**Background**

Care homes and day centres run memory games and light exercise for elderly people. One carer cannot lead the game and watch the players as well. They need a humanoid service robot: a tablet-like screen for a head, two gesturing arms and a wheeled base. It talks, shows a face, gestures, and drives paths over a squared play mat for the players to repeat. About 100 will be built a year.

**Goals**

- Drive in any direction while facing the players, at 0.5 m/s or more.
- Stop within 0.3 m of full speed when a carer presses the stop button.
- Screen at least 130 x 175 mm, its centre 900 to 1,150 mm high. The head turns 50° each way and nods 10° down and 25° up.
- Arms rise 130° forward and 70° sideways from hanging. They carry nothing.
- Sense people and obstacles all round, near the floor.
- Five hours' work on a charge at an average of 70 W, from a 25.2 V supply; recharged within 10 hours.
- Battery and electronics can be reached with the robot standing.

**Constraints**

- At most 1,300 mm high and 25 kg. With its arms hanging it passes a 600 mm opening.
- Level, dry indoor floors, in rooms up to 30 °C, always with a carer present.
- No wheel lifts under a level push of 20 N at shoulder height, or when the stop button is pressed with 60 N.
- A hand resting on a shoulder, 100 N downward, lifts no wheel and does no damage.
- No closing gap presses a finger with more than 30 N.
- The head must not drop when power fails. The arms may sink.

# The design

**What the game asks of the machine**

The arms carry nothing, so people set the loads: 100 N down on a shoulder, 20 N against it, and 60 N on the stop button. I budget 21 kg, or 206 N. I estimate the centre of mass at 310 mm high and 89 mm behind the line through the front wheels' contacts. Both figures must be checked on the first robot.

**Driving sideways without looking away**

1. *Three omni wheels, 120° apart.* Two driven wheels and a castor must turn the base 90° to go sideways, which is more than the neck can make up. Four omni wheels need springs to keep all of them on the floor; three always touch. The wheels are 125 mm across, and their middles stand 195 mm from the robot's axis. At 100 rpm the rim runs 0.65 m/s.

2. *Wheel motors: 24 V planetary gear motors, 1.5 N m rated.* A ramp of 1 m/s² takes 21 N. Driving sideways, the rear wheel gives two thirds of it: 14 N x 0.0625 m = 0.88 N m, plus rolling drag.

3. *The axle has its own bearings.* A front wheel carries about 72 N. With bearing centres 14 mm apart and the wheel 30 mm beyond the outer one, they see 226 and 154 N. Each 6001 bearing stands about 2,400 N; the gearbox has no stated side load. An Oldham coupling passes torque and lets the two shafts lie slightly apart.

**Standing on a small footprint**

4. *Heavy things low.* The 140 x 98 x 72 mm pack lies at the front of a 5 mm floor plate, and the torso stands 25 mm behind the middle. A push at 730 mm lifts the rear wheel at 206 x 89 / 730 = 25 N. Three skids between the wheels, 6 mm off the floor, catch the robot at about 3° of lean.

5. *The stop button faces mostly upward, behind the neck.* On an upright panel, 60 N at 769 mm would tip with 46 N m against the 18 N m of the weight. With its axis 35° from vertical, the forward part tips with 34 N x 0.769 m = 26 N m. The downward part, 49 N x 0.227 m = 11 N m, helps the weight, so with the arms hanging the rear wheel stays down while the robot stands still.

**Carrying a hand on the shoulder**

6. *A frame inside, covers outside.* A load-bearing shell would be cut through by windows for camera, panel, stop button and shoulders. Instead two 20 x 40 aluminium profiles, 650 mm long, carry a 5 mm shoulder plate. The 70 mm between them takes the harness.

7. *Shoulder pitch and neck pan turn in bearings.* If the arm's yoke hung on the servo's horn, 100 N at 44 mm would put about 230 N on one bearing inside a 34 mm case, with no stated rating. A hollow shaft in two 6805 bearings takes that load, and the leads pass through it. The outer bearing sees 100 x 91.5 / 20 = 458 N, of the 2,600 N or so that it stands. The servo drives through an Oldham coupling. A dowel in the shaft meets a tooth 5° past each end of the range.

8. *Servos.* Pitch, roll and tilt have 0.82 N m rated and 4.1 N m stall; elbow and pan have 0.3 and 1.5 N m.
   - Pitch and roll: an arm weighs about 0.65 kg. Even with all of that at the elbow, 140 mm out, it asks 0.89 N m. The real centre is nearer; I estimate 0.6 N m.
   - Elbow: about 0.2 kg at 110 mm asks 0.22 N m.
   - Pan: no weight to lift, only friction and inertia.

9. *Upper arm.* Two 3 mm aluminium links join the roll and elbow servos on both faces, and the covers close over them.

**A head that stays up**

10. *Spring balance.* The head asks 0.8 kg x 9.81 x 0.085 m = 0.67 N m. The servo can hold that, but not without power. A counterweight 50 mm behind the axis would weigh 1.4 kg, at the worst height. An extension spring gives 28 N on a 24 mm lever with the head level, and stays within about 0.05 N m of balance from 15° down to 30° up. Gear drag holds the rest.

**Energy, air, senses and stopping**

11. *Pack.* 25.2 V x 15 Ah = 378 Wh, or 5.4 hours at 70 W. A 2 A charger needs about eight hours.

12. *Air.* It enters through the under tray, passes pack and boards, and leaves at the back through a ducted fan. At 4.5 L/s, 50 W warms it by about 9 K.

13. *Senses.* Eight ultrasonic rangers stand 45° apart in the drum, with a laser scanner in front that sees about 195° through its slot. A depth camera in the chest watches the players. What the rangers miss meets a contact strip round the under tray, 28 to 44 mm high and 11 mm outside the drum. On the drum's skirt, from 46 mm up, it would pass over the toe of a slipper and need a lead in each half.

14. *Stopping.* The button or the contact strip opens two relays in series that feed wheels and servos. Another relay puts 22 ohm across each motor. From 0.65 m/s, braking starts at 2.1 m/s² at most, under the 2.8 m/s² that would lift the rear wheel, or 2.4 with the arms held forward and the front wheels on their inner rollers. Straight ahead, though, 100 rpm gives 0.65 / cos 30° = 0.75 m/s and 2.4 m/s², so the controller must cap the speed at 0.65 m/s.

15. *Leads.* Roll and elbow leads lie in a loose coil round the shoulder shaft, then go through it. Video and USB go up the neck with slack, to a connector under the head's back. No joint needs a slip ring.

**Making a hundred a year**

- Drum, deck, tray and torso: 3 mm ABS, vacuum formed, routed and painted. Moulds for injection make no sense at this number. Forming asks for draft (1° on the drum) and bonded inserts where a recess would lock the tool.
- Arm, neck and head covers, mounts and the fan duct: PA12 printed from powder, with 2.2 mm walls on most covers.
- Plates, yokes, links and brackets: laser-cut aluminium, bent where needed.
- Bearing blocks: milled 6061, with both seats bored in one pass.
- Joint shafts and hubs: turned 6061; wheel axles and motor hubs: stainless 303.
- Bought: wheels, gear motors, servos, bearings, coupling discs, pack, computer, display, sensors, contact strip and switches.

**Assembly and service**

1. Fit converters, posts, battery tray and electronics deck to the floor plate.
2. Add spines, light ring, top deck and harness combs.
3. Slide in three bench-built wheel drives; add skids and the under tray with the contact strip bonded round it, and plug the strip into the power board. Nothing is screwed from below after this.
4. Slide in the pack, shut it in with the gate that carries the scanner, and close the drum.
5. Add the shoulder frame and neck drive, and thread the leads.
6. Add yokes, arms and head; hook in the spring and close ball and neck.
7. Close the torso, front shell first.

For service, two screws free each half of the drum. The rear half bares the power and drive boards, where the pack's lead is unplugged; the front half bares the computer and the gate. With two gate screws out, the pack slides forward.

**Check against the brief**

The changes required before release are not yet in the model: it still has the stop button's axis at 35° from vertical, 15 Ah in the pack, no ballast and no speed cap.

- Any direction at 0.5 m/s: met, 0.65 m/s in the slowest direction.
- Stop in 0.3 m: estimated 0.25 m from 0.65 m/s, but 0.29 m from 0.75 m/s, hence the cap in point 14; to be tested.
- Screen: met, 148 x 197 mm, centre 981 to 1,060 mm high.
- Head: met, 60° each way, 15° down, 30° up.
- Arms: met, 150° forward, 80° sideways.
- Sensing all round: eight rangers fitted; blind spots to be tested. A foot in one of them would be pushed on under power, so the contact strip opens the stop relays. The robot still rolls up to 0.25 m, so the knock has to be tested, and may cost speed toward blind spots. The strip feels nothing that hangs higher than 44 mm, such as a wheelchair's footrest, and there is no drop sensor, so the robot depends on level floors and the carer. This stays open: a blind spot found at footrest height needs another ranger.
- Five hours at 70 W from 25.2 V: met with a new pack, 5.4 hours; missed once it has lost 8% of its capacity. It needs 3.5 Ah cells: 17.5 Ah still give 5 hours at 80%, and charge in 17.5 / 2 = 8.8 hours plus the taper.
- Recharge: met by calculation, about eight hours.
- Standing access: met for pack and electronics. Wheel drives are screwed from below, with the contact strip unplugged and the under tray off.
- Height: met, about 1,170 mm with the head fully raised.
- 600 mm opening: met, about 515 mm over the arms.
- 25 kg: 21 kg estimated, 22 kg with the ballast; to be weighed.
- 30 °C rooms: air leaves near 39 °C; component temperatures to be tested.
- 20 N push: 25 N by estimate, and about 21 N with the arms held forward and the front wheels on their inner rollers; to be tested. One newton is too little on an estimated centre of mass: 1 kg of ballast beside the rear wheel, 0.25 m behind the front contacts, must add 9.81 N x 0.25 m / 0.73 m = 3 N.
- 60 N on the stop button: holds by about 3 N m on the same estimate, but arms held forward take about 2 N m of that (1.3 kg x 9.81 x 0.14 m), and front wheels on their inner rollers about 1 N m, which leaves nothing. Braking from a forward run, with the push working against the brakes, takes (21 kg x 2.1 m/s² - 34 N) x 0.31 m = 3 N m more: missed under way. Before release the button's axis must be turned to 15° from vertical, where 18 + 58 N x 0.227 m - 16 N x 0.769 m - 3 = 16 N m remain and braking takes 9; to be tested. The seat for it has still to be worked out: at 15° its hump runs down to about 690 mm, past its window's edge at 719 mm and over the service panel's flange, which reaches 703 mm. Both windows and the button's leads must be laid out anew.
- 100 N on a shoulder: by calculation no wheel lifts below about 170 N over the roll axis, the shoulder plate sees at most about 77 MPa and the yoke about 100 MPa, where their alloys yield near 275 and 190 MPa. A hand may also lie on the torso's shell, whose ABS and bonded mounts have still to be worked out for 100 N. The roll servo's own bearings share the load and have no stated rating; to be tested.
- 30 N in a gap: the elbow still closes to 4 mm, so its servo is limited to 0.3 N m. With the arm raised, the forearm's weight adds up to 0.22 N m, which makes (0.3 + 0.22) / 0.02 = 26 N at 20 mm; a limit of 0.5 N m would allow 36 N. The price is an elbow that starts gently. The other servos have stored limits too; all gaps to be tested.
- Head without power: balanced by calculation; to be tested. The arms sink, and there is no parking brake.

design.py (build123d, millimetres) builds the pieces and their assembly, and ends with product, the parts list, where each made piece names the folder of its shop programs. Its other words: bodies: what moves as one, the first standing still; joins: how the copies of a body hold; joints: a tree, each at 0 in the pose drawn; stops: copies that meet at the end of a range; rolls: how it runs on the floor; springs: their two ends; cables: drawn only; order: each copy with the way it comes from, and how far; show: about six seconds of the product at work; along: threaded on before the wire is fixed; yearly: how many are made in a year; spec: the ratings, loads, sizes and flows of such a product; drives: what moves each axis; tools: tool points with their payload. Part 1 of 5:

FILE: design.py
"""Social robot with a screen for a face, two flipper arms and a round base on three omni wheels."""

import functools
import math

from build123d import *


# ---- Axes and pose. The robot faces -y; its left arm is at +x.
TORSO_Y = 25  # the torso stands behind the middle of the base
ROLL_X = 227  # shoulder roll axis, from the middle
UPPER_ARM = 140  # roll axis to elbow
TILT_Z = 1008  # the head's tilt axis
FACE = 105  # tilt axis to the face
PAN, TILT, PITCH = -2, 25, 60
PITCH_BACK, PITCH_AHEAD, ROLL_OUT, ELBOW_IN = 70, 150, 80, 90  # ranges from the hanging arm
PAN_ASIDE, TILT_DOWN, TILT_UP, TILT_OVERRUN = 60, 15, 30, 3  # ranges from the level head, and on to its pads

# ---- Base covers
FORMED = 3  # wall of the vacuum-formed covers
SEAM = 0.5  # gap between two formed halves
BASE_R, BASE_TOP_R = 241, 238  # the drum has 1 deg of draft
SKIRT_Z, RIM_Z, BASE_Z = 46, 214, 230  # lower edge, outer edge of the sloping rim, top
RIM_R, RIM_IN_R = 208, 194
RIM_SCREW, RIM_SINK = (200.5, 27), 0.3  # a flush screw on the rim at each end of each half
RIM_BOSS_W, RING_FLAT = 12, 195.5  # the bosses under them slide past two flats on the light ring
SLOT_W, SLOT_H, SLOT_R, SLOT_Z, SLOT_EDGE = 328, 36, 15, 100, 2  # scanner slot, seen from the front, and its bevelled rim
WINDOW_T, WINDOW_H, WINDOW_ARC = 2, 48, 96
RANGERS, RANGER_Z = 8, 194
PORT_W, PORT_H = 33, 16  # a ranger's port
CAN_D, CAN_PITCH = 10, 16  # its two transducers
RANGER_SEAT, RANGER_PITCH = 6.5, 37  # its board inside the drum, and two screws
DIMPLE_W, DIMPLE_H, DIMPLE_R, DIMPLE_Z, DIMPLE_ANGLES = 42, 22, 8, 158, (225, 315)  # shallow recesses under the two oblique ports in front
SERVICE_W, SERVICE_H, SERVICE_R, SERVICE_ANGLE = 56, 28, 8, 45  # window for the service port, at the back and as high as the recesses
SERVICE_FLOOR, SERVICE_FEET = 217, [(-24, 189), (-2, 189)]  # radius of its floor; its two screws: to the side, outward
RELEASE_AT, USB_AT, USB_W, USB_H, USB_DEEP = 12, -14, 16, 9, 28  # brake release and USB socket on that floor
TRAY_R, TRAY_LOW_R, TRAY_Z = 237, 231, 20
TRAY_WHEEL = (171, 219, 110)  # wheel opening: from radius, to radius, length
STRIP_Z, STRIP_R, STRIP_LEAD, STRIP_HOLE = (28, 44), 252, 100, 4  # contact strip round the tray: its edges, outer radius, and the angle and hole of its lead
VENT_L, VENT_W, VENT_PITCH, VENTS = 80, 8, 16, 5
OUTLETS, OUTLET_W, OUTLET_H, OUTLET_PITCH, OUTLET_Z = 9, 6, 30, 12, 160  # air leaves at the back
DECK_R, DECK_FLAT_R, DECK_CROWN_R, DECK_Z = 186, 170, 143, 236
DECK_OPENING = (124, 76, 10)  # under the torso
RING_R, RING_IN_R, RING_T, RING_HOLE = 200, 171, 3, 8.4  # light ring
LUG_ANGLES, LUG_R = (185, 245, 295, 355, 5, 60, 120, 175), 222  # four behind each half
SKID_ANGLES, SKID_R, SKID_D, SKID_Z, SKID_SEAT = (30, 150, 270), 202, 24, 6, 11.5  # between the wheels, just clear of the floor
FORK_ANGLES, RIM_FORK_W = [180 + (k + 0.5) * 360 / RANGERS for k in range(RANGERS)], 24  # between the rangers
LAP, LAP_ARC, LAP_OUT, LAP_H, LAP_Z = 10, 7, 2.5, 44, (106, 154)  # reach behind the other torso shell; strips at the drum's seams: whole and free angle

# ---- Torso: height, half width, half depth
TORSO = [(237, 121, 114), (295, 110, 104), (335, 104, 98), (394, 100, 95), (454, 106, 96), (526, 120, 100), (588, 139, 105), (622, 150, 107), (661, 162, 108),
         (685, 170, 107), (707, 180, 105), (730, 184, 102), (753, 179, 97), (776, 167, 90), (793, 148, 81), (807, 127, 72), (818, 103, 64), (829, 73, 54), (839, 47, 45)]
TORSO_FOOT, TORSO_TOP = TORSO[0][0], TORSO[-1][0]
SHOULDER_CUT = 167  # the torso is cut square here for the shoulders
CHEST_W, CHEST_H, CHEST_R, CHEST_Z = 256, 94, 46, 668  # chest window
SCOOP = [(68, 106, 30), (116, 121, 41)]  # oval hollow in it: before the axis, half width, half height
MASK_Y, MASK_EYE = 92.5, (88, 23, 84)  # mask before the depth camera; its two oval windows: width, height, pitch
PANEL_W, PANEL_H, PANEL_R, PANEL_Z = 200, 100, 36, 646  # service panel in the back
PANEL_Y, PANEL_T = 76, 2.5  # its floor, behind the torso's axis
RESET_AT, SWITCH_AT, JACK_AT = (0, 662), (-15, 618), (17, 618)  # x and z on that floor
JACK_D, JACK_HOLE, JACK_FRONT, JACK_BACK, JACK_CUP = 12, 12.2, 9.5, 6.5, 3.5  # charge socket GX12, M12 x 1, with lengths from the floor's back
JACK_BORE, JACK_FLANGE, JACK_FLANGE_T, JACK_PIN_D, JACK_PINS = 9.6, 15, 2, 1, [(-2.7, 0), (2.7, 0)]
JACK_NUT, JACK_NUT_H, JACK_PANEL = 14, 2, 2  # its nut: across flats, height, and the panel thickness for which it is drawn
STOP_W, STOP_H, STOP_R, STOP_Z = 58, 68, 24, 753  # window for the stop button's seat, behind the neck and above the sweep of both hands
STOP_AT, STOP_LEAN, STOP_HUMP = (104, 769), 55, 24
SPEAKER_X, SPEAKER_Z, SPEAKER_PITCH, SPEAKER_SEAT = 62, 647, 42, 6
MOUNT_Z, TOP_MOUNT_Z, MOUNT_T, MOUNT_HOLE = (330, 550), 805, 7, 9  # shell mounts
MOUNT_H, TOP_MOUNT_H, MOUNT_BLOCK, WEB_WINDOW = 28, 20, 14, (60, 30, 57)  # window for the panel's lead: width, depth, middle
MOUNT_WALL, MOUNT_GLUE, MOUNT_FLOAT = 3, 0.3, 0.5  # wall and glue gap of a pegged hoop; play of its screws up and down
PEG_D, PEG_BITE, PEG_L = 6, 1.2, 5.5  # seats routed inside the shells' edges, which set the hoops' height
TOP_RIB = (110, 56)  # half axes of the inner edge of the top mount's rib
TOP_HOOP_IN, TOP_HOOP_OUT = (100.5, 61), (138, 75)  # half axes of the upright lands in which its sloping hoop ends, above and below
WASHER_D, WASHER_T, NUT_W, NUT_T = 12, 1, 7, 3.2  # washer ISO 7093 M4, square nut DIN 557 M4

# ---- Printed covers
WALL, PRINT_FIT = 2.2, 0.2  # play a side where a print holds another piece
BLUNT = 0.5  # radius on an edge where a cut leaves a wall at a flat angle, too thin to print
CONE = [(168.5, 46), (183, 40), (196.5, 31)]  # shoulder cone: x, radius
BLOCK_R, BLOCK_NECK, HOOD = 25.5, 20.5, 44  # shoulder block; the upper arm hoods it up to this angle from the top
TONGUE, FORK = 22.5, 23.5  # half widths of a tongue and of the fork round it
CONE_SCREW = (190, 25)  # x and z of the two screws
ARM_DEEP, ARM_EDGE = 88, 10
ARM_TOP_R, ARM_LOW_R, ARM_BOW = 29, 26, 3  # the upper arm bows outward
FORK_TOP, FORK_LOW = 29, 27  # from each axis to the floor of its fork
ARMPIT = (-13, 35)  # from here inward the upper fork's floor falls away, at this angle to the arm, and stays 13 off the shoulder cone
ARM_SCREWS = (44, 103)  # below the roll axis
ARM_PLUG_AT, ARM_PLUG = 72, (10, 22, 6)  # the elbow's connector on the rear link
ELBOW_R = 23
ELBOW_T, ELBOW_W, ELBOW_FOOT, ELBOW_LEG, ELBOW_AT, ELBOW_HOLE = 2, 28, 38, 22, 22, (8, 15)  # bracket under the elbow servo
LEAD_D, LEAD_WAY, LEAD_AT = 1.6, 8, 17.3  # a servo's flat lead: thickness, width of its way, and how far off the axis it passes a servo
# forearm: below the elbow, thickness, width, corner radius
FOREARM = [(28, 49, 82, 13), (60, 45, 82, 15), (110, 38, 78, 15), (160, 31, 71, 13), (195, 28, 66, 12), (213, 25, 55, 11), (222, 19, 38, 8), (225, 11, 24, 5)]
PALM_AT, PALM_R, PALM_OUT = 190, 27, 23  # round swelling on both sides of the hand
FOREARM_SCREWS = (68, 150)
# neck: height over the tilt axis, middle behind the pan axis, half width, half depth
NECK = [(-167, 0, 47, 47), (-147, 3, 44, 41), (-128, 2.5, 40, 37.5), (-114, 1, 35, 34), (-98, 0, 31, 31), (-72, 0, 31, 31), (-45, 3, 32, 35), (-15, 22, 32, 36),
        (20, 43, 32, 32), (50, 59, 33, 31), (80, 73, 34, 32)]
NECK_SCREWS = (-138, -84)
BALL_R, SNOUT_R = 46, 32
THROAT_Z = -59  # the neck is open in front down to here, 12 under the snout at the end of the nod
HEAD_W, HEAD_H, HEAD_R, HEAD_BOW = 194, 258, 27, 3
BEZEL_DEEP, BEZEL_T, HEAD_DEEP = 16, 2.6, 40
HEAD_BACK = [(BEZEL_DEEP, 0), (24, 4), (31, 16), (36, 31), (HEAD_DEEP, 50)]  # depth, inset
CHIN_R, CHIN_SLOPE = 50, 25  # hollow in the back of the chin, which clears the neck by 11 at the end of the nod and by 4 on the pads
SCREEN_W, SCREEN_H = 148, 197
HEAD_SCREWS = [(x, y) for x in (-72, 72) for y in (-113, 113)]
EYE_Y, EYE_PITCH, EYE_SCREW_X, EYE_SEAT = 114, 15, (-25, 11), 7.5  # camera over the screen

# ---- Wheel drives, with radii from the middle of the base
WHEEL_ANGLES = (90, 210, 330)
WHEEL_D, WHEEL_W, WHEEL_AT = 125, 40, 175
AXLE_Z = WHEEL_D / 2
MOTOR_AT, MOTOR_PLATE_T, MOTOR_HOLE = 122, 3, 3.2
MOTOR_BOSS, MOTOR_PCD, MOTOR_SHAFT = 22, 28, 8  # 36 mm planetary gear motor
DRIVE_AT = MOTOR_AT + MOTOR_PLATE_T
DRIVE_W, DRIVE_H, DRIVE_L, DRIVE_CORNER = 60, 45, 46, 10
DRIVE_ROOM_D, DRIVE_ROOM_L, DRIVE_LIP_D, DRIVE_LIP = 35, 18.5, 24, 2
DRIVE_FEET = [(x, z) for x in (-23, 23) for z in (12, 38)]
DRIVE_EAR = 23.5
AXLE_D, WHEEL_BEARING_D, WHEEL_BEARING_W = 12, 28, 8  # bearing 6001
CLIP_D, CLIP_SLOT, CLIP_T = 29.4, 1.3, 1.2  # circlip DIN 472 28 x 1.2
SPACER_D, SPACER_BORE, SPACER_L = 16, 12.1, 6
BEARING_AT = (DRIVE_L - DRIVE_LIP - 2 * WHEEL_BEARING_W - SPACER_L, DRIVE_L - DRIVE_LIP - WHEEL_BEARING_W)  # from the block's inner face
# An Oldham coupling, size 25, joins motor shaft and axle: each runs in its own bearings, and only torque passes between them.
MOTOR_HUB_D, MOTOR_HUB_L, MOTOR_HUB_FLANGE, MOTOR_HUB_BORE = 20, 8, 1.5, MOTOR_SHAFT + 0.02
SET_SCREW_AT, SET_SCREW_L, SET_SCREW_ANGLES = 3.75, 6, (270, 0)  # the first bears on the shaft's flat
SHAFT_ROOM_D, SHAFT_ROOM_L = 10, 4  # the motor shaft reaches through the disc and into the axle's end, 1 clear all round
COUPLING_LEAD = 0.3  # lead-in of the hub's bore and of both tenons
AXLE_HEAD, AXLE_COLLAR = 7.5, 2  # tenon, flange and collar; the collar bears on the inner ring and keeps the flange off the circlip
AXLE_L = AXLE_HEAD + 2 * (WHEEL_BEARING_W + SPACER_L) + WHEEL_W - 0.5  # the end screw clamps the hub
AXLE_SEATS_END = AXLE_HEAD + 2 * WHEEL_BEARING_W + SPACER_L
KEY_W, KEY_L, KEY_DEEP, KEY_AT = 4, 20, 2.5, AXLE_HEAD + 41  # key DIN 6885 A 4 x 4 x 20

# ---- Base frame
FLOOR_R, FLOOR_T = 228, 5
FLOOR_Z = AXLE_Z - DRIVE_H / 2  # top of the floor plate
NOTCH_AT, NOTCH_W = 172, 128
POST_R, POST_L, POST_ANGLES = 180, 90, [a + s * 25 for a in WHEEL_ANGLES for s in (-1, 1)]
SHELF_R, SHELF_T = 200, 3  # electronics deck
SHELF_Z = FLOOR_Z + POST_L + SHELF_T
UPPER_POST_L, RING_POST_L = 80, 8
LIGHT_Z, LIGHT_T = SHELF_Z + UPPER_POST_L, 2  # the carrier of the LED strip
LED_R, LED_W, LEDS = (DECK_R + RIM_IN_R) / 2, 10, 72  # the strip lies under the gap between top deck and drum
RING_Z = LIGHT_Z + LIGHT_T + RING_POST_L + WASHER_T
FRONT_POST_L = DECK_Z - FORMED - LIGHT_Z - LIGHT_T
DECK_POSTS = [(-94, TORSO_Y), (94, TORSO_Y), (0, 115)]
FRONT_POSTS, LIGHT_BAR, SINK_D = [(-79, -80), (79, -80)], 18, 9  # two flush screws show before the torso; a bar of the light carrier lies under them
TRAY_POSTS = [(-100, -175), (100, -175), (-135, 130), (135, 130)]
PACK_W, PACK_D, PACK_H, PACK_Y = 140, 98, 72, -117  # 7S5P pack of 18650 cells
PACK_PLUG, PACK_LIFT = (-58, -PACK_D / 2 - 8, 22), 8  # it lies high enough to slide out over the under tray's rim
HOLDER_T, HOLDER_LIP, HOLDER_LIP_W, STRAP_W, STRAP_FOOT, PAD_T = 1.5, 16, 96, 40, 20, 3
STRAP_SCREWS = [(x, y) for x in (-84, 84) for y in (-10, 10)]
STRAP_IN_W, STRAP_IN_H = PACK_W + 1, PACK_H + 0.5
GATE_W, GATE_T, GATE_FOOT, GATE_LEG, GATE_PAD = 92, 3, 55, 45, (70, 20, 30)  # it carries the scanner and shuts the pack in; its pad: width, height, middle
GATE_Y = PACK_Y - PACK_D / 2 - PAD_T * 2 / 3
GATE_SCREWS, GATE_HOLE = [(-38, -208), (38, -208)], 4.1
SCANNER_Y, SCANNER_SCREWS, SCANNER_HOLE = -199.5, [(-20, -20), (20, 20)], 3.1
CONVERTER_AT, CONVERTER_PITCH = [(-135, 65), (135, 65)], 66
PC_Y, PC_W, BOARD_LIFT, BOARD_T = -93, 170, 8, 1.6
ITX_HOLES = [(6.35, 10.16), (163.83, 33.02), (6.35, 165.1), (163.83, 165.1)]  # mini-ITX: from the left edge, and from the edge with the sockets
BOARD_W, BOARD_D, BOARD_PITCH, BOARD_AT = 110, 90, (100, 80), [(-67, 111), (67, 111)]
POWER_SOCKETS = {"battery": (-47, 22), "computer": (-46, -4), "servos": (39, 9), "drives": (48, -2), "monitor": (48, -18), "charge": (-36, -38), "switch": (-22, -38),
                 "stop": (-4, -38), "strip": (-23, 38)}
DRIVE_SOCKETS = {"supply": (-48, -14), "monitor": (-49, -28), "motor 1": (-30, -39.5), "motor 2": (0, -39.5), "motor 3": (30, -39.5), "usb": (49, -18), "fan": (49, -3),
                 "front rangers": (49, 12), "rear rangers": (49, 27), "ring": (31, 39), "release": (11.5, 39), "power button": (41, -13)}
AMP_AT, MODULE_PITCH, MODULE_LIFT = (-135, -62), 40, 5
FAN_Y, FAN_Z, FAN_W, FAN_T, FAN_PITCH = 175, 165, 60, 15, 50  # the fan stands on its duct's flange and blows out at the back
DUCT_FLANGE, DUCT_MOUTH, DUCT_FOOT, DUCT_FEET = (64, 7), (108, 34, 222), 4, [(-42, 172), (42, 172)]  # width, thickness; width, height, from y
SHELF_HOLES = [((0, 31), 116, 66), ((-142, 30), 50, 44), ((-106, -108), 24, 36), ((143, 77), 36, 22)]  # spines and cables: middle, width, depth

# ---- Spine and shoulder frame
SPINE_X, SPINE_W, SPINE_D, SPINE_L = 45, 20, 40, 650  # profile 20 x 40, slot 6
GROOVE = [(3.1, 0), (3.1, 1.6), (5.4, 1.6), (5.4, 3.7), (3.1, 6)]  # half width, depth
SPINE_VOID = [(8.3, 3.1), (6, 3.1), (3.1, 6)]
CORE_Y, SPINE_THREAD = 10, 14
ANGLE_T, ANGLE_LEG, ANGLE_HOLE = 3, 28, 19  # spine bracket
PLATE_T, PLATE_X, PLATE_END, PLATE_FRONT, PLATE_BACK = 5, 159, 27, 40, 34
PLATE_Z = FLOOR_Z + SPINE_L + PLATE_T  # top of the shoulder plate
PLATE_TENON = (16, 8)  # on its back edge: the neck plate hangs on it, which sets the neck's height
COMB_Z, COMB_T, COMB_RAIL = (300, 420), 4, 3  # harness combs between the spines
FRONT_ROW, BACK_ROW, PLUG_ROW = 14, 38, 60  # y of the rising cables, and of the connector for the rear shell
RISERS = {"hub": (-28, 3), "microphones": (-16, 3), "video": (-5, 4), "face camera": (6, 3), "depth camera": (13, 3), "hub minus": (21, 3), "hub plus": (28, 3)}  # x, diameter
PLUG_W, PLUG_D, PLUG_H = 30, 10, 13  # fourteen-way connector, each half
CAMERA_W, CAMERA_H, CAMERA_D, CAMERA_BACK, CAMERA_PITCH = 180, 35, 46, 44, 40  # depth camera; its back lies before the torso's axis
CRADLE_W, CRADLE_T, CRADLE_LEG, CRADLE_DROP, CRADLE_HOLE = 60, 3, 22, 100, 15
HUB_W, HUB_H, HUB_PITCH, HUB_Z = 80, 50, (28, 20), 608  # the servo hub hangs under the camera
HUB_SUPPLY, HUB_USB, HUB_COLUMN, HUB_ROW = (0, -15), (-12, 0), 35, 11.4
HUB_SOCKETS = {name: (s * HUB_COLUMN, (1.5 - k) * HUB_ROW) for s, side, last in ((1, "left", "pan"), (-1, "right", "tilt"))
               for k, name in enumerate((f"{side} pitch", f"{side} roll", f"{side} elbow", last))}

# ---- Servo joints
SERVO_W, SERVO_DEEP, SERVO_TOP, SERVO_TAIL = 28.5, 34, 11.25, 35.25  # bus servo 28.5 x 46.5 x 34
HORN_D, HORN_OUT, HORN_PCD = 20.5, 19, 16
TAIL_HOLES = [(x, z) for x in (-10.5, 10.5) for z in (-12, 12)]
SIDE_HOLES = [(8, -6), (32, 6)]  # toward the tail, along the axis
PITCH_Z = PLATE_Z + SERVO_TAIL
SHOULDER_HORN, NECK_HORN = 90, 750  # x and z of the horns' faces
HORN_RECESS, SPIGOT_D, SPIGOT_L = 6, 5.95, 1.5  # the recess in a horn's middle, and what is piloted in it
DISC_D, DISC_T, DISC_AT, DISC_FLOAT, DISC_SLOT = 25, 9, 5.25, 0.25, 6  # Oldham coupling, size 25: the servo gives torque and carries no load
TENON_W, TENON_H = DISC_SLOT - 0.1, 3.5  # the tenons of hub and shaft slide in the disc's slots, with 0.1 of room
COUPLING_T = 3
SHAFT_D, JOINT_BEARING_D, JOINT_BEARING_W, BEARING_GAP = 25, 37, 7, 13  # two bearings 6805, and the spacer between them
PILLOW_W, PILLOW_LIP, PILLOW_AT, PILLOW_BORE, PILLOW_FEET = 54, 3, 39, 34.5, (36, 17)  # the lip's bore passes the spread circlip
PILLOW_T = PILLOW_LIP + 2 * JOINT_BEARING_W + BEARING_GAP
SHAFT_CLIP_D, PLUG_HOLE = 23.9, 14  # groove for circlip DIN 471 25 x 1.2; hole under a servo's sockets
RETAINER_T, RETAINER_PCD, RETAINER_TOOTH, RETAINER_ROOM = 6, 46, 15, 17.7  # it holds the bearing in, and its tooth stops the shaft
LIMIT_D, LIMIT_HOLE, LIMIT_L, LIMIT_TIP, LIMIT_AT, OVERRUN = 5, 4.97, 30, 17.2, 3.5, 5  # a dowel through both walls of the shaft meets that tooth 5 deg past each end of the range
SHAFT_BODY, SHAFT_BORE, SHAFT_FLOOR, FLANGE_D, FLANGE_T = 28, 20.5, 3, 42, 6
SHAFT_WINDOW = (28, 20, 10)  # middle, length, width
SADDLE_T, LIP_R, LIP_TOP, LIP_L = 2, 4, 16.5, 12  # the bush in that window sits on the shaft with a saddle; the leads are tied over one of its round lips
TIE_AT, TIE_W, TIE_T, TIE_UNDER = 10, 2.5, 1, 1.2  # cable tie, from the window's middle, and the plastic that it passes under
LEAD_CLIP_X, LEAD_CLIP_D, LEAD_CLIP_T, LEAD_CLIP_SCREW = 21, 4, 1.2, 10  # P-clip on the plate under the window, for the leads' fixed end
FLANGE_NOTCH, GROMMET_ROOM = (10, 11), (22, 2.5)  # width and depth of the notch across the flange, and of the recess in it
YOKE_T, YOKE_W, YOKE_LEG_W, YOKE_RISE, YOKE_H = 2, 40, 24, 44, 42
YOKE_HOLES = [(x, y) for x in (-5.5, 5.5) for y in (-15.5, 15.5)]
SHOULDER_SHAFT = ROLL_X - YOKE_RISE - SHOULDER_HORN
NECK_SHAFT = TILT_Z - YOKE_RISE - NECK_HORN
NECK_PLATE_T, NECK_PLATE_W, NECK_PLATE_ARM, NECK_PLATE_Z = 8, 58, 16, (610, 680)  # its two cross arms are screwed to the backs of the spines
NECK_SPACER_D, NECK_SPACER_L, NECK_SPIGOT = 16, SERVO_TAIL - SPINE_D / 2, (6, 5)  # their spigots are pressed into it
SPACER_HOLE = 2.2
HORN_SPACER, LINK_T, LINK_W, LINK_PRESS = 6, 3, 28, 0.03
LINK_AT = HORN_OUT + HORN_SPACER

# ---- Inside the head, with depths from the face
PANEL_9_7 = (167, 211, 5)  # 9.7 inch display
CARRIER_AT, CARRIER_T, CARRIER_W, CARRIER_H = 9, 3, 170, 238
TILT_ARM_T, TILT_ARM_W, TILT_ARM_FOOT, TILT_ARM_HOLE = 3, 28, 22, (15, 8)
TILT_ARM_L = FACE - CARRIER_AT - CARRIER_T
BALL_SCREWS = (24, 52)  # before the tilt axis
TILT_PIN_L, TILT_PIN_OUT = 4, 0.8  # the arms spring over the horns until these pins drop into their recesses
MAST_H, MAST_DOWN, MAST_W, MAST_T = 35, 36, 32, 4  # over and under the tilt axis; 75 MPa with the servo stalled, 120 with 50 N on top of the screen
MAST_PADS, PAD_D, BUFFER_T = (10.5, 29), 8, 2  # the rubber pads on it
RIB_T, RIB_FROM = 4, (6, 24)  # the ball's ribs meet those pads: from x, from z
SPRING_OUT, SPRING_WIRE, SPRING_COILS, SPRING_FREE = 8, 1, 44, 62  # 0.68 N/mm: 28 N on a lever of 24 carry the level head's 0.67 N m
SPRING_HOOK, ANCHOR_Y, ANCHOR_EYE = (15, 26.5), 14, 6  # y and z of its end on the mast; its anchor on the display carrier
DRIVER_Y, DISPLAY_PAD_T = -62, 2
HEAD_PLUG_Y, HEAD_PLUG, HEAD_PLUG_PITCH, HEAD_PLUG_FLANGE = -6, (20, 8, 18), 27, 3  # the head's connector, under the opening in its back
HEAD_SEAT, COVER_SEAT = 3.5, 5  # plastic under the heads of the screws in the head, and in arm and ball covers

# ---- Holes: tap drill, clearance
TAP = {2: 1.6, 2.5: 2.05, 3: 2.5, 4: 3.3, 5: 4.2}
CLEAR = {2: 2.4, 2.5: 2.9, 3: 3.4, 4: 4.5, 5: 5.5}
TAP_M3, TAP_M4, TAP_M5, AXLE_TAP = (3, 8, 11), (4, 10, 13), (5, 13, 16), (5, 11, 14)  # blind: size, thread, hole
SEAT_FIT, SHAFT_FIT = 0.02, 0.01  # bearings are pressed: seats N7, shafts k5
PILOT, BOSS_D, HEAD_ROOM = 2.3, 9, 6.2  # for a tapping screw 2.9 in plastic
INSERT_D, CLINCH_D = 5, 5.4  # heat-set insert M4, clinch nut M4

UP = (Align.CENTER, Align.CENTER, Align.MIN)
DOWN = (Align.CENTER, Align.CENTER, Align.MAX)
CUT = Mode.SUBTRACT


def frame(origin, z, x):
    return Location(Plane(origin, x_dir=x, z_dir=z))


def polar(radius, angle):
    return radius * math.cos(math.radians(angle)), radius * math.sin(math.radians(angle))


HORN_HOLES = [polar(HORN_PCD / 2, a) for a in (45, 135, 225, 315)]
RETAINER_HOLES = [polar(RETAINER_PCD / 2, a) for a in (90, 210, 330)]
MOTOR_HOLES = [polar(MOTOR_PCD / 2, a) for a in (45, 135, 225, 315)]
RIM_SCREWS = [(s * RIM_SCREW[0], side * RIM_SCREW[1]) for side in (-1, 1) for s in (-side, side)]  # two in front, two behind
SKIDS = [polar(SKID_R, a) for a in SKID_ANGLES]


def grid(middle, dx, dy):
    return [(middle[0] + i * dx / 2, middle[1] + j * dy / 2) for i in (-1, 1) for j in (-1, 1)]


def stations(rows, count):
    """Rows at even steps on curves through the given ones, so that a loft through them doesn't bulge."""
    steps = [math.hypot(b[0] - a[0], max(abs(v - u) for u, v in zip(a[1:], b[1:]))) for a, b in zip(rows, rows[1:])]
    rates = [[(v - u) / h for u, v in zip(a, b)] for a, b, h in zip(rows, rows[1:], steps)]
    slopes = [rates[0], *([2 * p * q / (p + q) if p * q > 0 else 0 for p, q in zip(a, b)] for a, b in zip(rates, rates[1:])), rates[-1]]
    out = []
    for i in range(count):
        s, k = i * sum(steps) / (count - 1), 0
        while k < len(steps) - 1 and s > steps[k]:
            s, k = s - steps[k], k + 1
        t, h = s / steps[k], steps[k]
        out.append([(1 + 2 * t) * (1 - t) ** 2 * a + t * (1 - t) ** 2 * h * p + t * t * (3 - 2 * t) * b + t * t * (t - 1) * h * q
                    for a, b, p, q in zip(rows[k], rows[k + 1], slopes[k], slopes[k + 1])])
    return out


def turned(outline):
    """The half section of a round piece, from corners (radius, z), ready to revolve about Z."""
    with BuildSketch(Plane.XZ) as half:
        with BuildLine():
            Polyline(*outline, close=True)
        make_face()
    return half.sketch


def drill(d, depth):
    """A hole down from each of the current locations."""
    Cylinder(d / 2, depth, align=DOWN, mode=CUT)


def tap(size, thread, depth):
    """A blind tapped hole down from each of the current locations."""
    drill(size, thread)
    drill(TAP[size], depth)


# ================================================================ Base covers


def formed_body(corners, radii, wall):
    """A solid of revolution through corners (radius, z), rounded by radii, less a wall all round."""
    with BuildPart() as body:
        with BuildSketch(Plane.XZ) as section:
            with BuildLine():
                Polyline((-20, corners[0][1]), *corners, (-20, corners[-1][1]), close=True)
            make_face()
            for corner, radius in zip(corners[1:], radii):
                fillet(section.vertices().sort_by_distance((*corner, 0))[0], radius)
            if wall:
                offset(amount=-wall, kind=Kind.INTERSECTION)
            split(bisect_by=Plane.YZ)
        revolve(axis=Axis.Z)
    return body.part


def drum_radius(z):
    return BASE_R + (BASE_TOP_R - BASE_R) * (z - SKIRT_Z) / (RIM_Z - SKIRT_Z)


@functools.cache
def drum(wall=0):
    low = SKIRT_Z - 14
    return formed_body([(drum_radius(low), low), (BASE_TOP_R, RIM_Z), (RIM_R, BASE_Z)], (9, 25), wall)


SERVICE_PLACE = frame((*polar(SERVICE_FLOOR, SERVICE_ANGLE), DIMPLE_Z), (*polar(1, SERVICE_ANGLE), 0), (*polar(1, SERVICE_ANGLE + 90), 0))


def base_cover(side):
    """Half of the drum: side -1 the front, 1 the rear."""
    with BuildPart() as cover:
        add(drum())
        add(drum(FORMED), mode=CUT)
        with Locations((0, side * (SEAM / 2 + BASE_R), SKIRT_Z)):
            Box(3 * BASE_R, 2 * BASE_R, BASE_Z, align=UP, mode=Mode.INTERSECT)
        with Locations((0, 0, RIM_Z)):
            Cylinder(RIM_IN_R, BASE_Z, align=UP, mode=CUT)
        with Locations(*[(x, y, BASE_Z) for x, y in RIM_SCREWS if y * side > 0]):
            CounterSinkHole(CLEAR[4] / 2, SINK_D / 2 + RIM_SINK, 2 * FORMED, 90)
        for k in range(RANGERS // 2 + 1):  # ranger ports; the seam halves those at the sides
            way = polar(1, side * k * 360 / RANGERS)
            with BuildSketch(Plane((0, 0, RANGER_Z), x_dir=(-way[1], way[0], 0), z_dir=(*way, 0))):
                SlotOverall(PORT_W, PORT_H)
            extrude(amount=BASE_R + 5, mode=CUT)
        if side < 0:
            with BuildSketch(Plane.XZ):
                with Locations((0, SLOT_Z)):
                    RectangleRounded(SLOT_W, SLOT_H, SLOT_R)
            extrude(amount=BASE_R + 5, mode=CUT)
            chamfer([edge for edge in cover.edges(Select.LAST) if abs((at := edge @ 0.5).Z - SLOT_Z) < SLOT_H and math.hypot(at.X, at.Y) > drum_radius(at.Z) - 0.5], SLOT_EDGE)
            for angle in DIMPLE_ANGLES:
                with BuildSketch(Plane((0, 0, DIMPLE_Z), x_dir=(*polar(1, angle + 90), 0), z_dir=(*polar(1, angle), 0))):
                    RectangleRounded(DIMPLE_W, DIMPLE_H, DIMPLE_R)
                extrude(amount=BASE_R + 5, mode=CUT)
        else:
            with BuildSketch(Plane.XZ):
                with Locations((0, OUTLET_Z)):
                    with GridLocations(OUTLET_PITCH, 0, OUTLETS, 1):
                        SlotOverall(OUTLET_H, OUTLET_W, rotation=90)
            extrude(amount=-BASE_R - 5, mode=CUT)
            with BuildSketch(Plane(SERVICE_PLACE)):
                RectangleRounded(SERVICE_W, SERVICE_H, SERVICE_R)
            extrude(amount=BASE_R - SERVICE_FLOOR + 5, mode=CUT)
    return cover.part


def make_base_front():
    return base_cover(-1)


def make_base_rear():
    return base_cover(1)


@functools.cache
def dish(wall=0):
    lean = (TRAY_R - TRAY_LOW_R) / (SKIRT_Z - TRAY_Z)
    return formed_body([(TRAY_R + 12 * lean, SKIRT_Z + 12), (TRAY_LOW_R, TRAY_Z)], (10,), wall)


def make_under_tray():
    near, far, length = TRAY_WHEEL
    with BuildPart() as tray:
        add(dish())
        add(dish(FORMED), mode=CUT)
        split(bisect_by=Plane.XY.offset(SKIRT_Z - SEAM), keep=Keep.BOTTOM)
        with BuildSketch():  # underside
            with PolarLocations((near + far) / 2, 3, WHEEL_ANGLES[0]):
                RectangleRounded(far - near, length, 8)
            with GridLocations(0, VENT_PITCH, 1, VENTS):
                SlotOverall(VENT_L, VENT_W)
            with Locations(*TRAY_POSTS):
                Circle(CLEAR[4] / 2)
            with Locations(*SKIDS):
                Circle(SKID_D / 2 + 1)
        extrude(amount=FLOOR_Z - FLOOR_T, mode=CUT)
        with Locations(frame((*polar(TRAY_R, STRIP_LEAD), sum(STRIP_Z) / 2), (*polar(1, STRIP_LEAD), 0), (0, 0, 1))):
            drill(STRIP_HOLE, 10)
    return tray.part


def make_contact_strip():
    """Stands out beyond the drum, low enough for the toe of a slipper. Its ends meet where its lead goes in."""
    low, high = STRIP_Z
    inner = [TRAY_LOW_R + (TRAY_R - TRAY_LOW_R) * (z - TRAY_Z) / (SKIRT_Z - TRAY_Z) + 0.05 for z in STRIP_Z]
    with BuildPart() as strip:
        revolve(turned([(inner[0], low), (STRIP_R - 6, low), (STRIP_R, low + 5), (STRIP_R, high - 5), (STRIP_R - 6, high), (inner[1], high)]), axis=Axis.Z)
    return strip.part


def make_skid():
    """Meets the floor when the robot leans by 3 deg, and doubles the lever that rights it; its foot rides up an edge."""
    high = FLOOR_Z - FLOOR_T - SKID_Z
    with BuildPart() as skid:
        Cylinder(SKID_D / 2, high, align=UP)
        fillet(skid.edges().sort_by(Axis.Z)[0], 5)
        Hole(CLEAR[5] / 2)
        Cylinder(9.5 / 2, high - SKID_SEAT, align=UP, mode=CUT)
    return skid.part


@functools.cache
def crown(wall=0):
    low = BASE_Z - 14
    return formed_body([(DECK_R + 8, low), (DECK_R + 5, BASE_Z), (DECK_FLAT_R, BASE_Z), (DECK_CROWN_R, DECK_Z)], (5, 40, 40), wall)


def make_top_deck():
    with BuildPart() as deck:
        add(crown())
        add(crown(FORMED), mode=CUT)
        with BuildSketch(Plane.XY.offset(BASE_Z - FORMED - 1)):
            Circle(DECK_R)
            with Locations((0, TORSO_Y)):
                RectangleRounded(*DECK_OPENING, mode=CUT)
            with Locations(*DECK_POSTS, *FRONT_POSTS):
                Circle(CLEAR[4] / 2, mode=CUT)
        extrude(amount=20, mode=Mode.INTERSECT)
        with Locations(*[(x, y, DECK_Z) for x, y in FRONT_POSTS]):
            CounterSinkHole(CLEAR[4] / 2, SINK_D / 2, FORMED, 90)
    return deck.part


def make_light_ring():
    with BuildPart() as ring:
        with BuildSketch():
            Circle(RING_R)
            Circle(RING_IN_R, mode=CUT)
            Rectangle(2 * RING_FLAT, 3 * RING_R, mode=Mode.INTERSECT)
        extrude(amount=RING_T)
        with Locations(*[polar(POST_R, a) for a in POST_ANGLES]):
            Hole(RING_HOLE / 2)  # it lies unclamped under the top deck, round six screw heads
    return ring.part


WINDOW_R = round(drum_radius(SLOT_Z + WINDOW_H / 2) - FORMED, 2)


def make_scanner_window():
    with BuildPart() as window:
        with BuildSketch(Plane.XZ):
            with Locations((WINDOW_R - WINDOW_T / 2, 0)):
                Rectangle(WINDOW_T, WINDOW_H)
        revolve(axis=Axis.Z, revolution_arc=WINDOW_ARC)
    return window.part


PORT_R = round(drum_radius(RANGER_Z) - FORMED, 1)  # the drum's inside at a ranger
PORT_PLACE = frame((PORT_R, 0, RANGER_Z), (1, 0, 0), (0, 1, 0))


def make_ranger_holder():
    with BuildPart() as holder:
        with BuildSketch(Plane.XY.offset(-RANGER_SEAT)):  # flange, bonded inside the drum
            RectangleRounded(PORT_W + 13, PORT_H + 8, 4)
        extrude(amount=RANGER_SEAT + 1)
        add(drum(FORMED + 0.05).moved(PORT_PLACE.inverse()), mode=Mode.INTERSECT)
        with BuildSketch(Plane.XY.offset(-2)):
            SlotOverall(PORT_W - 0.8, PORT_H - 0.8)
        extrude(amount=4.2)
        with GridLocations(CAN_PITCH, 0, 2, 1):
            Hole(CAN_D / 2 + PRINT_FIT)
        with GridLocations(RANGER_PITCH, 0, 2, 1):
            Hole(1.75 / 2)
    return holder.part


DIMPLE_PLACE = frame((round(drum_radius(DIMPLE_Z) - FORMED, 1), 0, DIMPLE_Z), (1, 0, 0), (0, 1, 0))


def make_dimple_cup():
    def outline(z, grow):
        with BuildSketch(Plane.XY.offset(z)) as sketch:
            RectangleRounded(DIMPLE_W + 2 * grow, DIMPLE_H + 2 * grow, DIMPLE_R + grow)
        return sketch.sketch

    with BuildPart() as cup:  # the recess would lock the drum in its tool, so it is bonded in
        extrude(outline(-4, 5), amount=5)
        add(drum(FORMED + 0.05).moved(DIMPLE_PLACE.inverse()), mode=Mode.INTERSECT)
        extrude(outline(-2, -0.3), amount=6)
        add(drum(0.1).moved(DIMPLE_PLACE.inverse()), mode=Mode.INTERSECT)
        loft([outline(-2, -6), outline(3.5, -1)], mode=CUT)
    return cup.part


def make_cover_lug():
    """Stays on the floor plate, with a lip over its edge, and backs the drum's skirt against a kick."""
    with BuildPart() as lug:
        with BuildSketch(Plane.XZ):
            with BuildLine():
                Polyline((-5, -3), (8.5, -3), (8.5, 7), (20, 7), (20, 24), (10, 24), (6, 12), (-5, 12), close=True)
            make_face()
        extrude(amount=13, both=True)
        add(drum(FORMED + 0.1).moved(Pos(-LUG_R, 0, -FLOOR_Z)), mode=Mode.INTERSECT)
        with Locations((-LUG_R, 0)):
            drill(2 * (FLOOR_R + PRINT_FIT), FLOOR_T)
        Hole(INSERT_D / 2)
    return lug.part


def make_rim_boss():
    """Bonded under the rim; the rim screw clamps it on an ear of the light carrier."""
    inner = RIM_SCREW[0] - RING_FLAT - 1.2
    with BuildPart() as boss:
        with BuildSketch():
            with Locations((RIM_BOSS_W / 2 - inner, 0)):
                RectangleRounded(RIM_BOSS_W, RIM_BOSS_W, 2)
            Circle(CLEAR[4] / 2, mode=CUT)
        extrude(amount=BASE_Z - LIGHT_Z)
        add(drum(FORMED + 0.05).moved(Pos(-math.hypot(*RIM_SCREW), 0, -LIGHT_Z - LIGHT_T)), mode=Mode.INTERSECT)
    return boss.part


def make_rim_fork():
    """Nests in the drum's upper corner and slides over the edge of the light carrier, which takes a knock."""
    low, high = -0.3, LIGHT_T + 0.3
    with BuildPart() as fork:
        with BuildSketch(Plane.XZ):
            with BuildLine():
                Polyline((-3.5, -4), (20, -4), (30, -14), (40, -14), (40, 14), (20, 14), (12, 6), (-3.5, 6), (-3.5, high + 1), (-2, high), (0.3, high), (0.3, low), (-2, low),
                         (-3.5, low - 1), close=True)
            make_face()
        extrude(amount=RIM_FORK_W / 2, both=True)
        add(drum(FORMED + 0.05).moved(Pos(-RING_R, 0, -LIGHT_Z)), mode=Mode.INTERSECT)
    return fork.part


def make_seam_lap():
    """Bonded inside the edge of one half of the drum; the other half closes over it."""
    wall = [(drum_radius(LAP_Z[0] + z) - FORMED, z) for z in (-LAP_H / 2, LAP_H / 2)]
    with BuildPart() as lap:
        revolve(turned([*[(r - WALL, z) for r, z in wall[::-1]], *[(r - 0.05, z) for r, z in wall]]), axis=Axis.Z, revolution_arc=LAP_ARC)
    return lap.part


def make_service_port():
    """A cup behind a window in the back of the drum, with the brake release and a USB socket sunk in it. It stands on the electronics deck,
    so that the cover comes off without it."""
    deck = SHELF_Z - DIMPLE_Z
    (left, out), (right, _) = SERVICE_FEET
    with BuildPart() as cup:
        with BuildSketch(Plane.XY.offset(-PANEL_T)):
            RectangleRounded(SERVICE_W + 2 * WALL, SERVICE_H + 2 * WALL, SERVICE_R + WALL)
        extrude(amount=BASE_R - SERVICE_FLOOR)
        add(drum(FORMED + 0.5).moved(SERVICE_PLACE.inverse()), mode=Mode.INTERSECT)
        with BuildSketch(Plane.YZ.offset(left - 6)):  # foot and leg
            Polygon((deck, out - SERVICE_FLOOR - 6), (deck + DUCT_FOOT, out - SERVICE_FLOOR - 6), (deck + DUCT_FOOT, -12), (-SERVICE_H / 2, -PANEL_T), (0, -PANEL_T), (0, 4),
                    (-SERVICE_H / 2, 4), (deck, -6), align=None)
        extrude(amount=right - left + 12)
        with BuildSketch():
            RectangleRounded(SERVICE_W, SERVICE_H, SERVICE_R)
        extrude(amount=BASE_R - SERVICE_FLOOR, mode=CUT)
        with BuildSketch():
            with Locations((RELEASE_AT, 0)):
                Circle(RELEASE_D / 2 + PRINT_FIT)
            with Locations((USB_AT, 0)):
                Rectangle(USB_W + 2 * PRINT_FIT, USB_H + 2 * PRINT_FIT)
        extrude(amount=-PANEL_T, mode=CUT)
        with Locations(*[(RELEASE_AT + s * (RELEASE_W / 2 + PRINT_FIT + 1), 0, -PANEL_T) for s in (-1, 1)]):  # ribs keep the switch from turning
            Box(2, 10, 3, align=DOWN)
        with Locations(*[frame((x, deck + DUCT_FOOT, r - SERVICE_FLOOR), (0, 1, 0), (1, 0, 0)) for x, r in SERVICE_FEET]):
            drill(CLEAR[4], DUCT_FOOT)
    return cup.part


def make_fan_duct():
    """Carries the fan, and leads all its air to the slots in the back of the drum."""
    (flange, thick), (wide, high, mouth) = DUCT_FLANGE, DUCT_MOUTH

    def passage(grow):
        with BuildPart() as way:
            for y, z, width, height, radius in ((FAN_Y + thick, FAN_Z, FAN_W - 3, FAN_W - 3, FAN_W / 2 - 3), (mouth, OUTLET_Z, wide, high, 4)):
                with BuildSketch(Plane.XZ.offset(-y)):
                    with Locations((0, z)):
                        RectangleRounded(width + 2 * grow, height + 2 * grow, radius + grow)
            loft()
            ends = way.faces().sort_by(Axis.Y)
            extrude(ends[0], amount=thick)
            extrude(ends[-1], amount=BASE_R - mouth)
        return way.part

    with BuildPart() as duct:
        add(passage(WALL))
        add(drum(FORMED + 0.5), mode=Mode.INTERSECT)
        with BuildSketch(Plane.XZ.offset(-FAN_Y)):
            with Locations((0, FAN_Z)):
                Rectangle(flange, flange)
                with GridLocations(FAN_PITCH, FAN_PITCH, 2, 2):
                    Circle(INSERT_D / 2, mode=CUT)
        extrude(amount=-thick)
        with BuildSketch(Plane.XY.offset(SHELF_Z)):
            for x, y in DUCT_FEET:
                with Locations((x - math.copysign(2, x), y + 1)):
                    RectangleRounded(18, 18, 2)
            with Locations(*DUCT_FEET):
                Circle(CLEAR[4] / 2, mode=CUT)
        extrude(amount=DUCT_FOOT)
        add(passage(0), mode=CUT)
    return duct.part


# ================================================================ Torso, about its own upright axis


@functools.cache
def trunk(wall=0):
    """The torso's body less a wall; it runs a little past foot and top, where the shells are trimmed."""
    rows = stations(TORSO, 36)
    rows = [[TORSO_FOOT - 14, rows[0][1] + 3, rows[0][2] + 3], *rows, [TORSO_TOP + 5, rows[-1][1] - 13, rows[-1][2] - 5]]
    with BuildPart() as body:
        for k, row in enumerate(rows):
            below, above = rows[max(k - 1, 0)], rows[min(k + 1, len(rows) - 1)]
            with BuildSketch(Plane.XY.offset(row[0])):
                Ellipse(*[row[i] - wall * min(2.6, math.hypot(1, (above[i] - below[i]) / (above[0] - below[0]))) for i in (1, 2)])
        loft()
    return body.part


def opening(side, width, height, radius, z, grow=0):
    """A rounded bar from 30 off the torso's axis out through the front (side -1) or the back."""
    with BuildPart() as bar:
        with BuildSketch(Plane.XZ.offset(-30 * side)):
            with Locations((0, z)):
                RectangleRounded(width + 2 * grow, height + 2 * grow, radius + grow)
        extrude(amount=-100 * side)
    return bar.part


CHEST = (-1, CHEST_W, CHEST_H, CHEST_R, CHEST_Z)
PANEL = (1, PANEL_W, PANEL_H, PANEL_R, PANEL_Z)
STOP_WINDOW = (1, STOP_W, STOP_H, STOP_R, STOP_Z)
STOP_SEAT = Pos(0, *STOP_AT) * Rot(STOP_LEAN - 90, 0, 0)
SHELL_SCREWS = [(x, z) for z in (*MOUNT_Z, TOP_MOUNT_Z) for x in (-SPINE_X, SPINE_X)]


def peg_seats(*levels):
    """x and z of the seats for the mounts' pegs, in both edges of a shell."""
    seats = []
    for z in [level + MOUNT_H / 4 for level in levels]:
        inside = round(trunk(FORMED).find_intersection_points(Axis((0, 0, z), (1, 0, 0)))[0][0].X, 1)
        seats += [(s * (abs(inside) + PEG_BITE - PEG_D / 2), z) for s in (-1, 1)]
    return seats


def torso_shell(side):
    """Both shells come off one tool."""
    with BuildPart() as shell:
        add(trunk())
        add(trunk(FORMED), mode=CUT)
        with Locations((0, side * (SEAM / 2 + 100), TORSO_FOOT)):
            Box(2 * SHOULDER_CUT, 200, TORSO_TOP - TORSO_FOOT, align=UP, mode=Mode.INTERSECT)
        add(opening(*(CHEST if side < 0 else PANEL)), mode=CUT)
        with BuildSketch(Plane.XZ):
            with Locations(*peg_seats(*MOUNT_Z)):
                Circle(PEG_D / 2)
        extrude(amount=-side * PEG_L, mode=CUT)
        if side > 0:
            add(opening(*STOP_WINDOW), mode=CUT)
            with BuildSketch(Plane.XZ):  # the six screws go in from behind
                with Locations(*SHELL_SCREWS):
                    Circle(MOUNT_HOLE / 2)
            extrude(amount=-130, mode=CUT)
    return shell.part


def make_torso_front():
    return torso_shell(-1)


def make_torso_rear():
    return torso_shell(1)


def inlay(window, cup=None):
    """A plug that fills a window, nearly flush, with a flange bonded behind the shell; solid within cup."""
    with BuildPart() as plug:
        add(trunk(0.5))
        add(opening(*window, grow=-0.4), mode=Mode.INTERSECT)
    with BuildPart() as behind:
        add(trunk(FORMED + WALL))
        if cup:
            add(cup, mode=CUT)
    with BuildPart() as whole:
        add(trunk(FORMED + 0.1))
        add(opening(*window, grow=7), mode=Mode.INTERSECT)
        add(plug.part)
        add(behind.part, mode=CUT)
    return whole.part


def scoop(grow):
    with BuildPart() as hollow:
        for (y, a, b), back in zip(SCOOP, (grow, 0)):
            with BuildSketch(Plane.XZ.offset(y - back)):
                with Locations((0, CHEST_Z)):
                    Ellipse(a + grow, b + grow)
        loft()
    return hollow.part

def make_chest_surround():
    with BuildPart() as surround:
        add(inlay(CHEST, scoop(WALL)))
        add(scoop(0), mode=CUT)
        with BuildSketch(Plane.XZ.offset(MASK_Y)):
            with Locations((0, CHEST_Z)):
                RectangleRounded(CAMERA_W + 6, CAMERA_H + 6, 3)
                with GridLocations(MASK_EYE[2], 0, 2, 1):
                    SlotOverall(*MASK_EYE[:2], mode=CUT)
        extrude(amount=SCOOP[0][0] - WALL - MASK_Y)  # right through the hollow's floor, so that the camera's pocket has a wall at its corners
        with BuildSketch(Plane.XZ.offset(CAMERA_BACK)):
            with Locations((0, CHEST_Z)):
                RectangleRounded(CAMERA_W + 2, CAMERA_H + 2, 3)
        extrude(amount=CAMERA_D + 0.7, mode=CUT)
    return surround.part


def make_service_panel():
    """Reset button, power switch, charge socket and loudspeakers."""
    floor = Plane.XZ.offset(PANEL_T - PANEL_Y)  # its back, facing the inside
    speakers = [(x, SPEAKER_Z) for x in (-SPEAKER_X, SPEAKER_X)]
    screws = [p for s in speakers for p in grid(s, SPEAKER_PITCH, SPEAKER_PITCH)]
    with BuildPart() as cup:
        with BuildSketch(floor):
            with Locations((0, PANEL_Z)):
                RectangleRounded(PANEL_W - 5, PANEL_H - 5, PANEL_R - 2.5)
        extrude(amount=-50)
    with BuildPart() as panel:
        add(inlay(PANEL, cup.part))
        with BuildSketch(floor.offset(-PANEL_T)):
            with Locations((0, PANEL_Z)):
                RectangleRounded(PANEL_W - 10, PANEL_H - 10, PANEL_R - 5)
        extrude(amount=-50, mode=CUT)
        with BuildSketch(floor.offset(-1)):
            with Locations(*speakers):
                Circle(26.5)
                Circle(23.5, mode=CUT)
        extrude(amount=SPEAKER_SEAT + 1 - 1.2)  # the loudspeaker's card ring seals on it
        with BuildSketch(floor.offset(-1)):
            with Locations(*screws):
                Circle(4)
        extrude(amount=SPEAKER_SEAT + 1)
        with BuildSketch(floor.offset(SPEAKER_SEAT)):
            with Locations(*screws):
                Circle(PILOT / 2)
        extrude(amount=-SPEAKER_SEAT - 1, mode=CUT)
        with BuildSketch(floor):
            with Locations(RESET_AT):
                Circle(16.2 / 2)  # 16 mm panel hole
            with Locations(SWITCH_AT):
                Rectangle(19.4, 13.1)  # rocker switch 21 x 15
            with Locations(JACK_AT):
                Circle(JACK_HOLE / 2)  # socket GX12
            for x, z in speakers:
                for dz in range(-18, 19, 6):
                    with Locations((x, z + dz)):
                        SlotOverall(2 * math.sqrt(22**2 - dz**2), 3.5)
        extrude(amount=-PANEL_T, mode=CUT)
    return panel.part


def make_stop_panel():
    """A hump on the back with a flat seat for the stop button."""
    with BuildPart() as hump:
        with Locations(STOP_SEAT):
            Cylinder(STOP_HUMP, 60, align=DOWN)
        fillet(hump.edges().sort_by(Axis.Z)[-1], 2)
        add(trunk(FORMED + 1), mode=CUT)
    with BuildPart() as panel:
        add(inlay(STOP_WINDOW))
        add(hump.part)
        with Locations(STOP_SEAT):
            Cylinder(STOP_HUMP - 2.5, 10, align=UP, mode=CUT)
            drill(22.4, PANEL_T)  # 22 mm panel hole
            with Locations((0, 0, -PANEL_T)):
                drill(2 * (STOP_HUMP - WALL), 70)
    return panel.part


def shell_mount(z, high, on_spines=True):
    """A hoop that is bonded in its shell: on the steep shoulders it seats by itself, lower down a peg at each end sets its height. One end laps behind
    the other shell. Two struts reach the spines, or the struts of the other half. Each takes a washer from above, and in front a square nut behind it."""
    glue, wall = (MOUNT_GLUE, MOUNT_WALL) if on_spines else (0.1, WALL)
    seat = Plane.XZ.offset(SPINE_D / 2 * on_spines)
    feet = [(x, z) for x in (-SPINE_X, SPINE_X)]
    with BuildPart() as struts:
        with BuildSketch(seat):
            with Locations(*feet):
                Circle(MOUNT_HOLE / 2 + 2.5)
        extrude(amount=110)
        with BuildSketch(Plane.XY.offset(z)):  # a web between the struts, or a rib along the hoop
            with Locations((0, -SPINE_D / 2)):
                Rectangle(2 * SPINE_X if on_spines else 300, 110, align=(Align.CENTER, Align.MAX))
            if on_spines:
                with Locations((0, -WEB_WINDOW[2])):
                    RectangleRounded(*WEB_WINDOW[:2], 8, mode=CUT)
            else:
                Ellipse(*TOP_RIB, mode=CUT)
        extrude(amount=1 if on_spines else 1.5, both=True)
    with BuildPart() as between:
        add(trunk(FORMED + glue + wall))
        if not on_spines:
            with BuildSketch(Plane.XY.offset(z)):
                Ellipse(*TOP_HOOP_IN)
            extrude(amount=high)
        add(struts.part, mode=CUT)
    with BuildPart() as mount:
        with BuildSketch(Plane.XY.offset(z)):
            Polygon((-200, -130), (200, -130), (200, LAP), (0, LAP), (0, 0), (-70, 0), (-70, -LAP - 1), (-200, -LAP - 1), align=None)
            if not on_spines:
                Ellipse(*TOP_HOOP_OUT, mode=Mode.INTERSECT)
        extrude(amount=high / 2, both=True)
        if on_spines:  # over the lap, both ends reach the seam
            with Locations((0, -SEAM, z + 2)):
                Box(400, 130, high / 2 - 2, align=(Align.CENTER, Align.MAX, Align.MIN))
            with Locations((0, -SEAM, z + 1.5)):
                Box(400, 2 * LAP, high, align=(Align.CENTER, Align.MIN, Align.MIN), mode=CUT)
        add(trunk(FORMED + glue), mode=Mode.INTERSECT)
        add(between.part, mode=CUT)
        if on_spines:
            with BuildSketch(Plane.XZ.offset(SEAM)):
                with Locations(*peg_seats(z)):
                    Circle(PEG_D / 2 - 0.1)
            extrude(amount=PEG_L - SEAM - 0.1)
        with BuildSketch(seat):
            with Locations(*feet):
                RectangleRounded(SPINE_W, 26, 3)
        extrude(amount=MOUNT_BLOCK)
        if on_spines:
            with BuildSketch(seat):  # keys in the spines' grooves
                with Locations(*[(x, z + dz) for x, z in feet for dz in (-9, 9)]):
                    Rectangle(5.6, 6)
            extrude(amount=-1.4)
        with Locations(*[seat.location * Pos(*foot) for foot in feet]):
            washer = WASHER_D + 2 * MOUNT_FLOAT
            for d, start, length in ((CLEAR[4] + 2 * MOUNT_FLOAT, 0, MOUNT_T), (washer, MOUNT_T, WASHER_T + 0.4), (NUT_W + 2 * MOUNT_FLOAT + 0.2, MOUNT_T, MOUNT_BLOCK - MOUNT_T),
                                     (MOUNT_HOLE, MOUNT_BLOCK, 110)):
                with Locations((0, 0, start)):
                    Cylinder(d / 2, length, align=UP, mode=CUT)
            for width, below, length in ((washer, 0, WASHER_T + 0.4), (NUT_W + 0.4, NUT_W / 2 + MOUNT_FLOAT, WASHER_T + NUT_T + 0.4)):
                with Locations((0, -below, MOUNT_T)):
                    Box(width, 18, length, align=(Align.CENTER, Align.MIN, Align.MIN), mode=CUT)
    return mount.part


def make_lower_mount():
    return shell_mount(MOUNT_Z[0], MOUNT_H)


def make_upper_mount():
    return shell_mount(MOUNT_Z[1], MOUNT_H)


def make_top_mount():
    return shell_mount(TOP_MOUNT_Z, TOP_MOUNT_H, on_spines=False)


# ================================================================ Arm covers: x outward, y backward, z up with the arm hanging


def join_halves(places, side):
    """Holes for tapping screws 2.9 x 13 across the split y = 0: the half on this side takes the heads, the other the threads."""
    for start, amount, d in ((0, 4, CLEAR[3]), (4, 60, HEAD_ROOM), (0, -10.5, PILOT)):
        with Locations(*[frame((x, side * start, z), (0, -side * math.copysign(1, amount), 0), (1, 0, 0)) for x, z in places]):
            drill(d, abs(amount))


def shoulder_body(wall):
    """Cone and block, about the roll axis."""
    (x0, r0), (x1, r1), (x2, r2) = [(x - ROLL_X, r - 1.1 * wall) for x, r in CONE]
    with BuildPart() as body:
        with BuildSketch(Plane.XZ):
            Circle(BLOCK_R - wall)
            Rectangle(ROLL_X - CONE[1][0], 2 * (BLOCK_NECK - wall), align=(Align.MAX, Align.CENTER))
        extrude(amount=TONGUE - wall, both=True)
        fillet(body.edges().filter_by(Plane.XZ).filter_by(lambda e: e.center().X > x1 + 1), 4 - wall)
        with BuildSketch():
            with BuildLine():
                ThreePointArc((x0 + wall, r0 - 0.3 * wall), (x1, r1), (x2 - wall, r2 + 0.7 * wall))
                Polyline((x2 - wall, r2 + 0.7 * wall), (x2 - wall, 0), (x0 + wall, 0), (x0 + wall, r0 - 0.3 * wall))
            make_face()
        revolve(axis=Axis.X)
    return body.part


@functools.cache
def shoulder_cover():
    screws = [(CONE_SCREW[0] - ROLL_X, z) for z in (-CONE_SCREW[1], CONE_SCREW[1])]
    with BuildPart() as room:
        add(shoulder_body(WALL))
        with BuildSketch(Plane.XZ):
            with Locations(*screws):
                Circle(BOSS_D / 2)
            with Locations((20, 0)):
                Rectangle(24, 60)  # cradle round the servo's head
        extrude(amount=50, both=True, mode=CUT)
        with Locations((SERVO_TOP + PRINT_FIT, 0, 0)):
            Box(10, SERVO_DEEP + 2 * PRINT_FIT, SERVO_W + 2 * PRINT_FIT, align=(Align.MAX, Align.CENTER, Align.CENTER))
    with BuildPart() as cover:
        add(shoulder_body(0))
        add(room.part, mode=CUT)
        Cylinder(HORN_D / 2 + 0.75, 2 * FORK, rotation=(90, 0, 0), mode=CUT)
        with Locations((CONE[0][0] - ROLL_X, 0, 0)):
            Cylinder(SHAFT_BODY / 2 + PRINT_FIT, 4 * WALL, rotation=(0, 90, 0), mode=CUT)
        Box(2 * BLOCK_R + 1, LEAD_WAY, 2 * (BLOCK_NECK - WALL), mode=CUT)  # the elbow's lead leaves under the upper arm's hood
        join_halves(screws, -1)
        fillet(cover.edges().filter_by(GeomType.BSPLINE).filter_by(lambda e: min(math.dist(((e @ 0.5).X, (e @ 0.5).Z), at) for at in screws) < HEAD_ROOM / 2 + 0.1), BLUNT)
    return cover.part


def half(whole, side, plane=Plane.XZ):
    """What lies on one side of a split: -1 is toward -y."""
    with BuildPart() as piece:
        add(whole)
        split(bisect_by=plane, keep=Keep.TOP if side < 0 else Keep.BOTTOM)
    return piece.part


def make_shoulder_front():
    return half(shoulder_cover(), -1)


def make_shoulder_rear():
    return half(shoulder_cover(), 1)


def upper_arm_body(wall):
    top, low, middle = ARM_TOP_R - wall, ARM_LOW_R - wall, (ARM_TOP_R + ARM_LOW_R) / 2 - wall
    lean = math.degrees(4 * ARM_BOW / UPPER_ARM)
    with BuildPart() as body:
        with BuildSketch(Plane.XZ):
            with BuildLine():
                a = CenterArc((0, 0), top, lean, 180)
                b = CenterArc((0, -UPPER_ARM), low, 180 - lean, 180)
                Spline(a @ 1, (ARM_BOW - middle, -UPPER_ARM / 2), b @ 0, tangents=(a % 1, b % 0))
                Spline(b @ 1, (ARM_BOW + middle, -UPPER_ARM / 2), a @ 0, tangents=(b % 1, a % 0))
            make_face()
        extrude(amount=ARM_DEEP / 2 - wall)
        fillet(body.faces().sort_by(Axis.Y)[0].edges(), ARM_EDGE - wall)
    return body.part
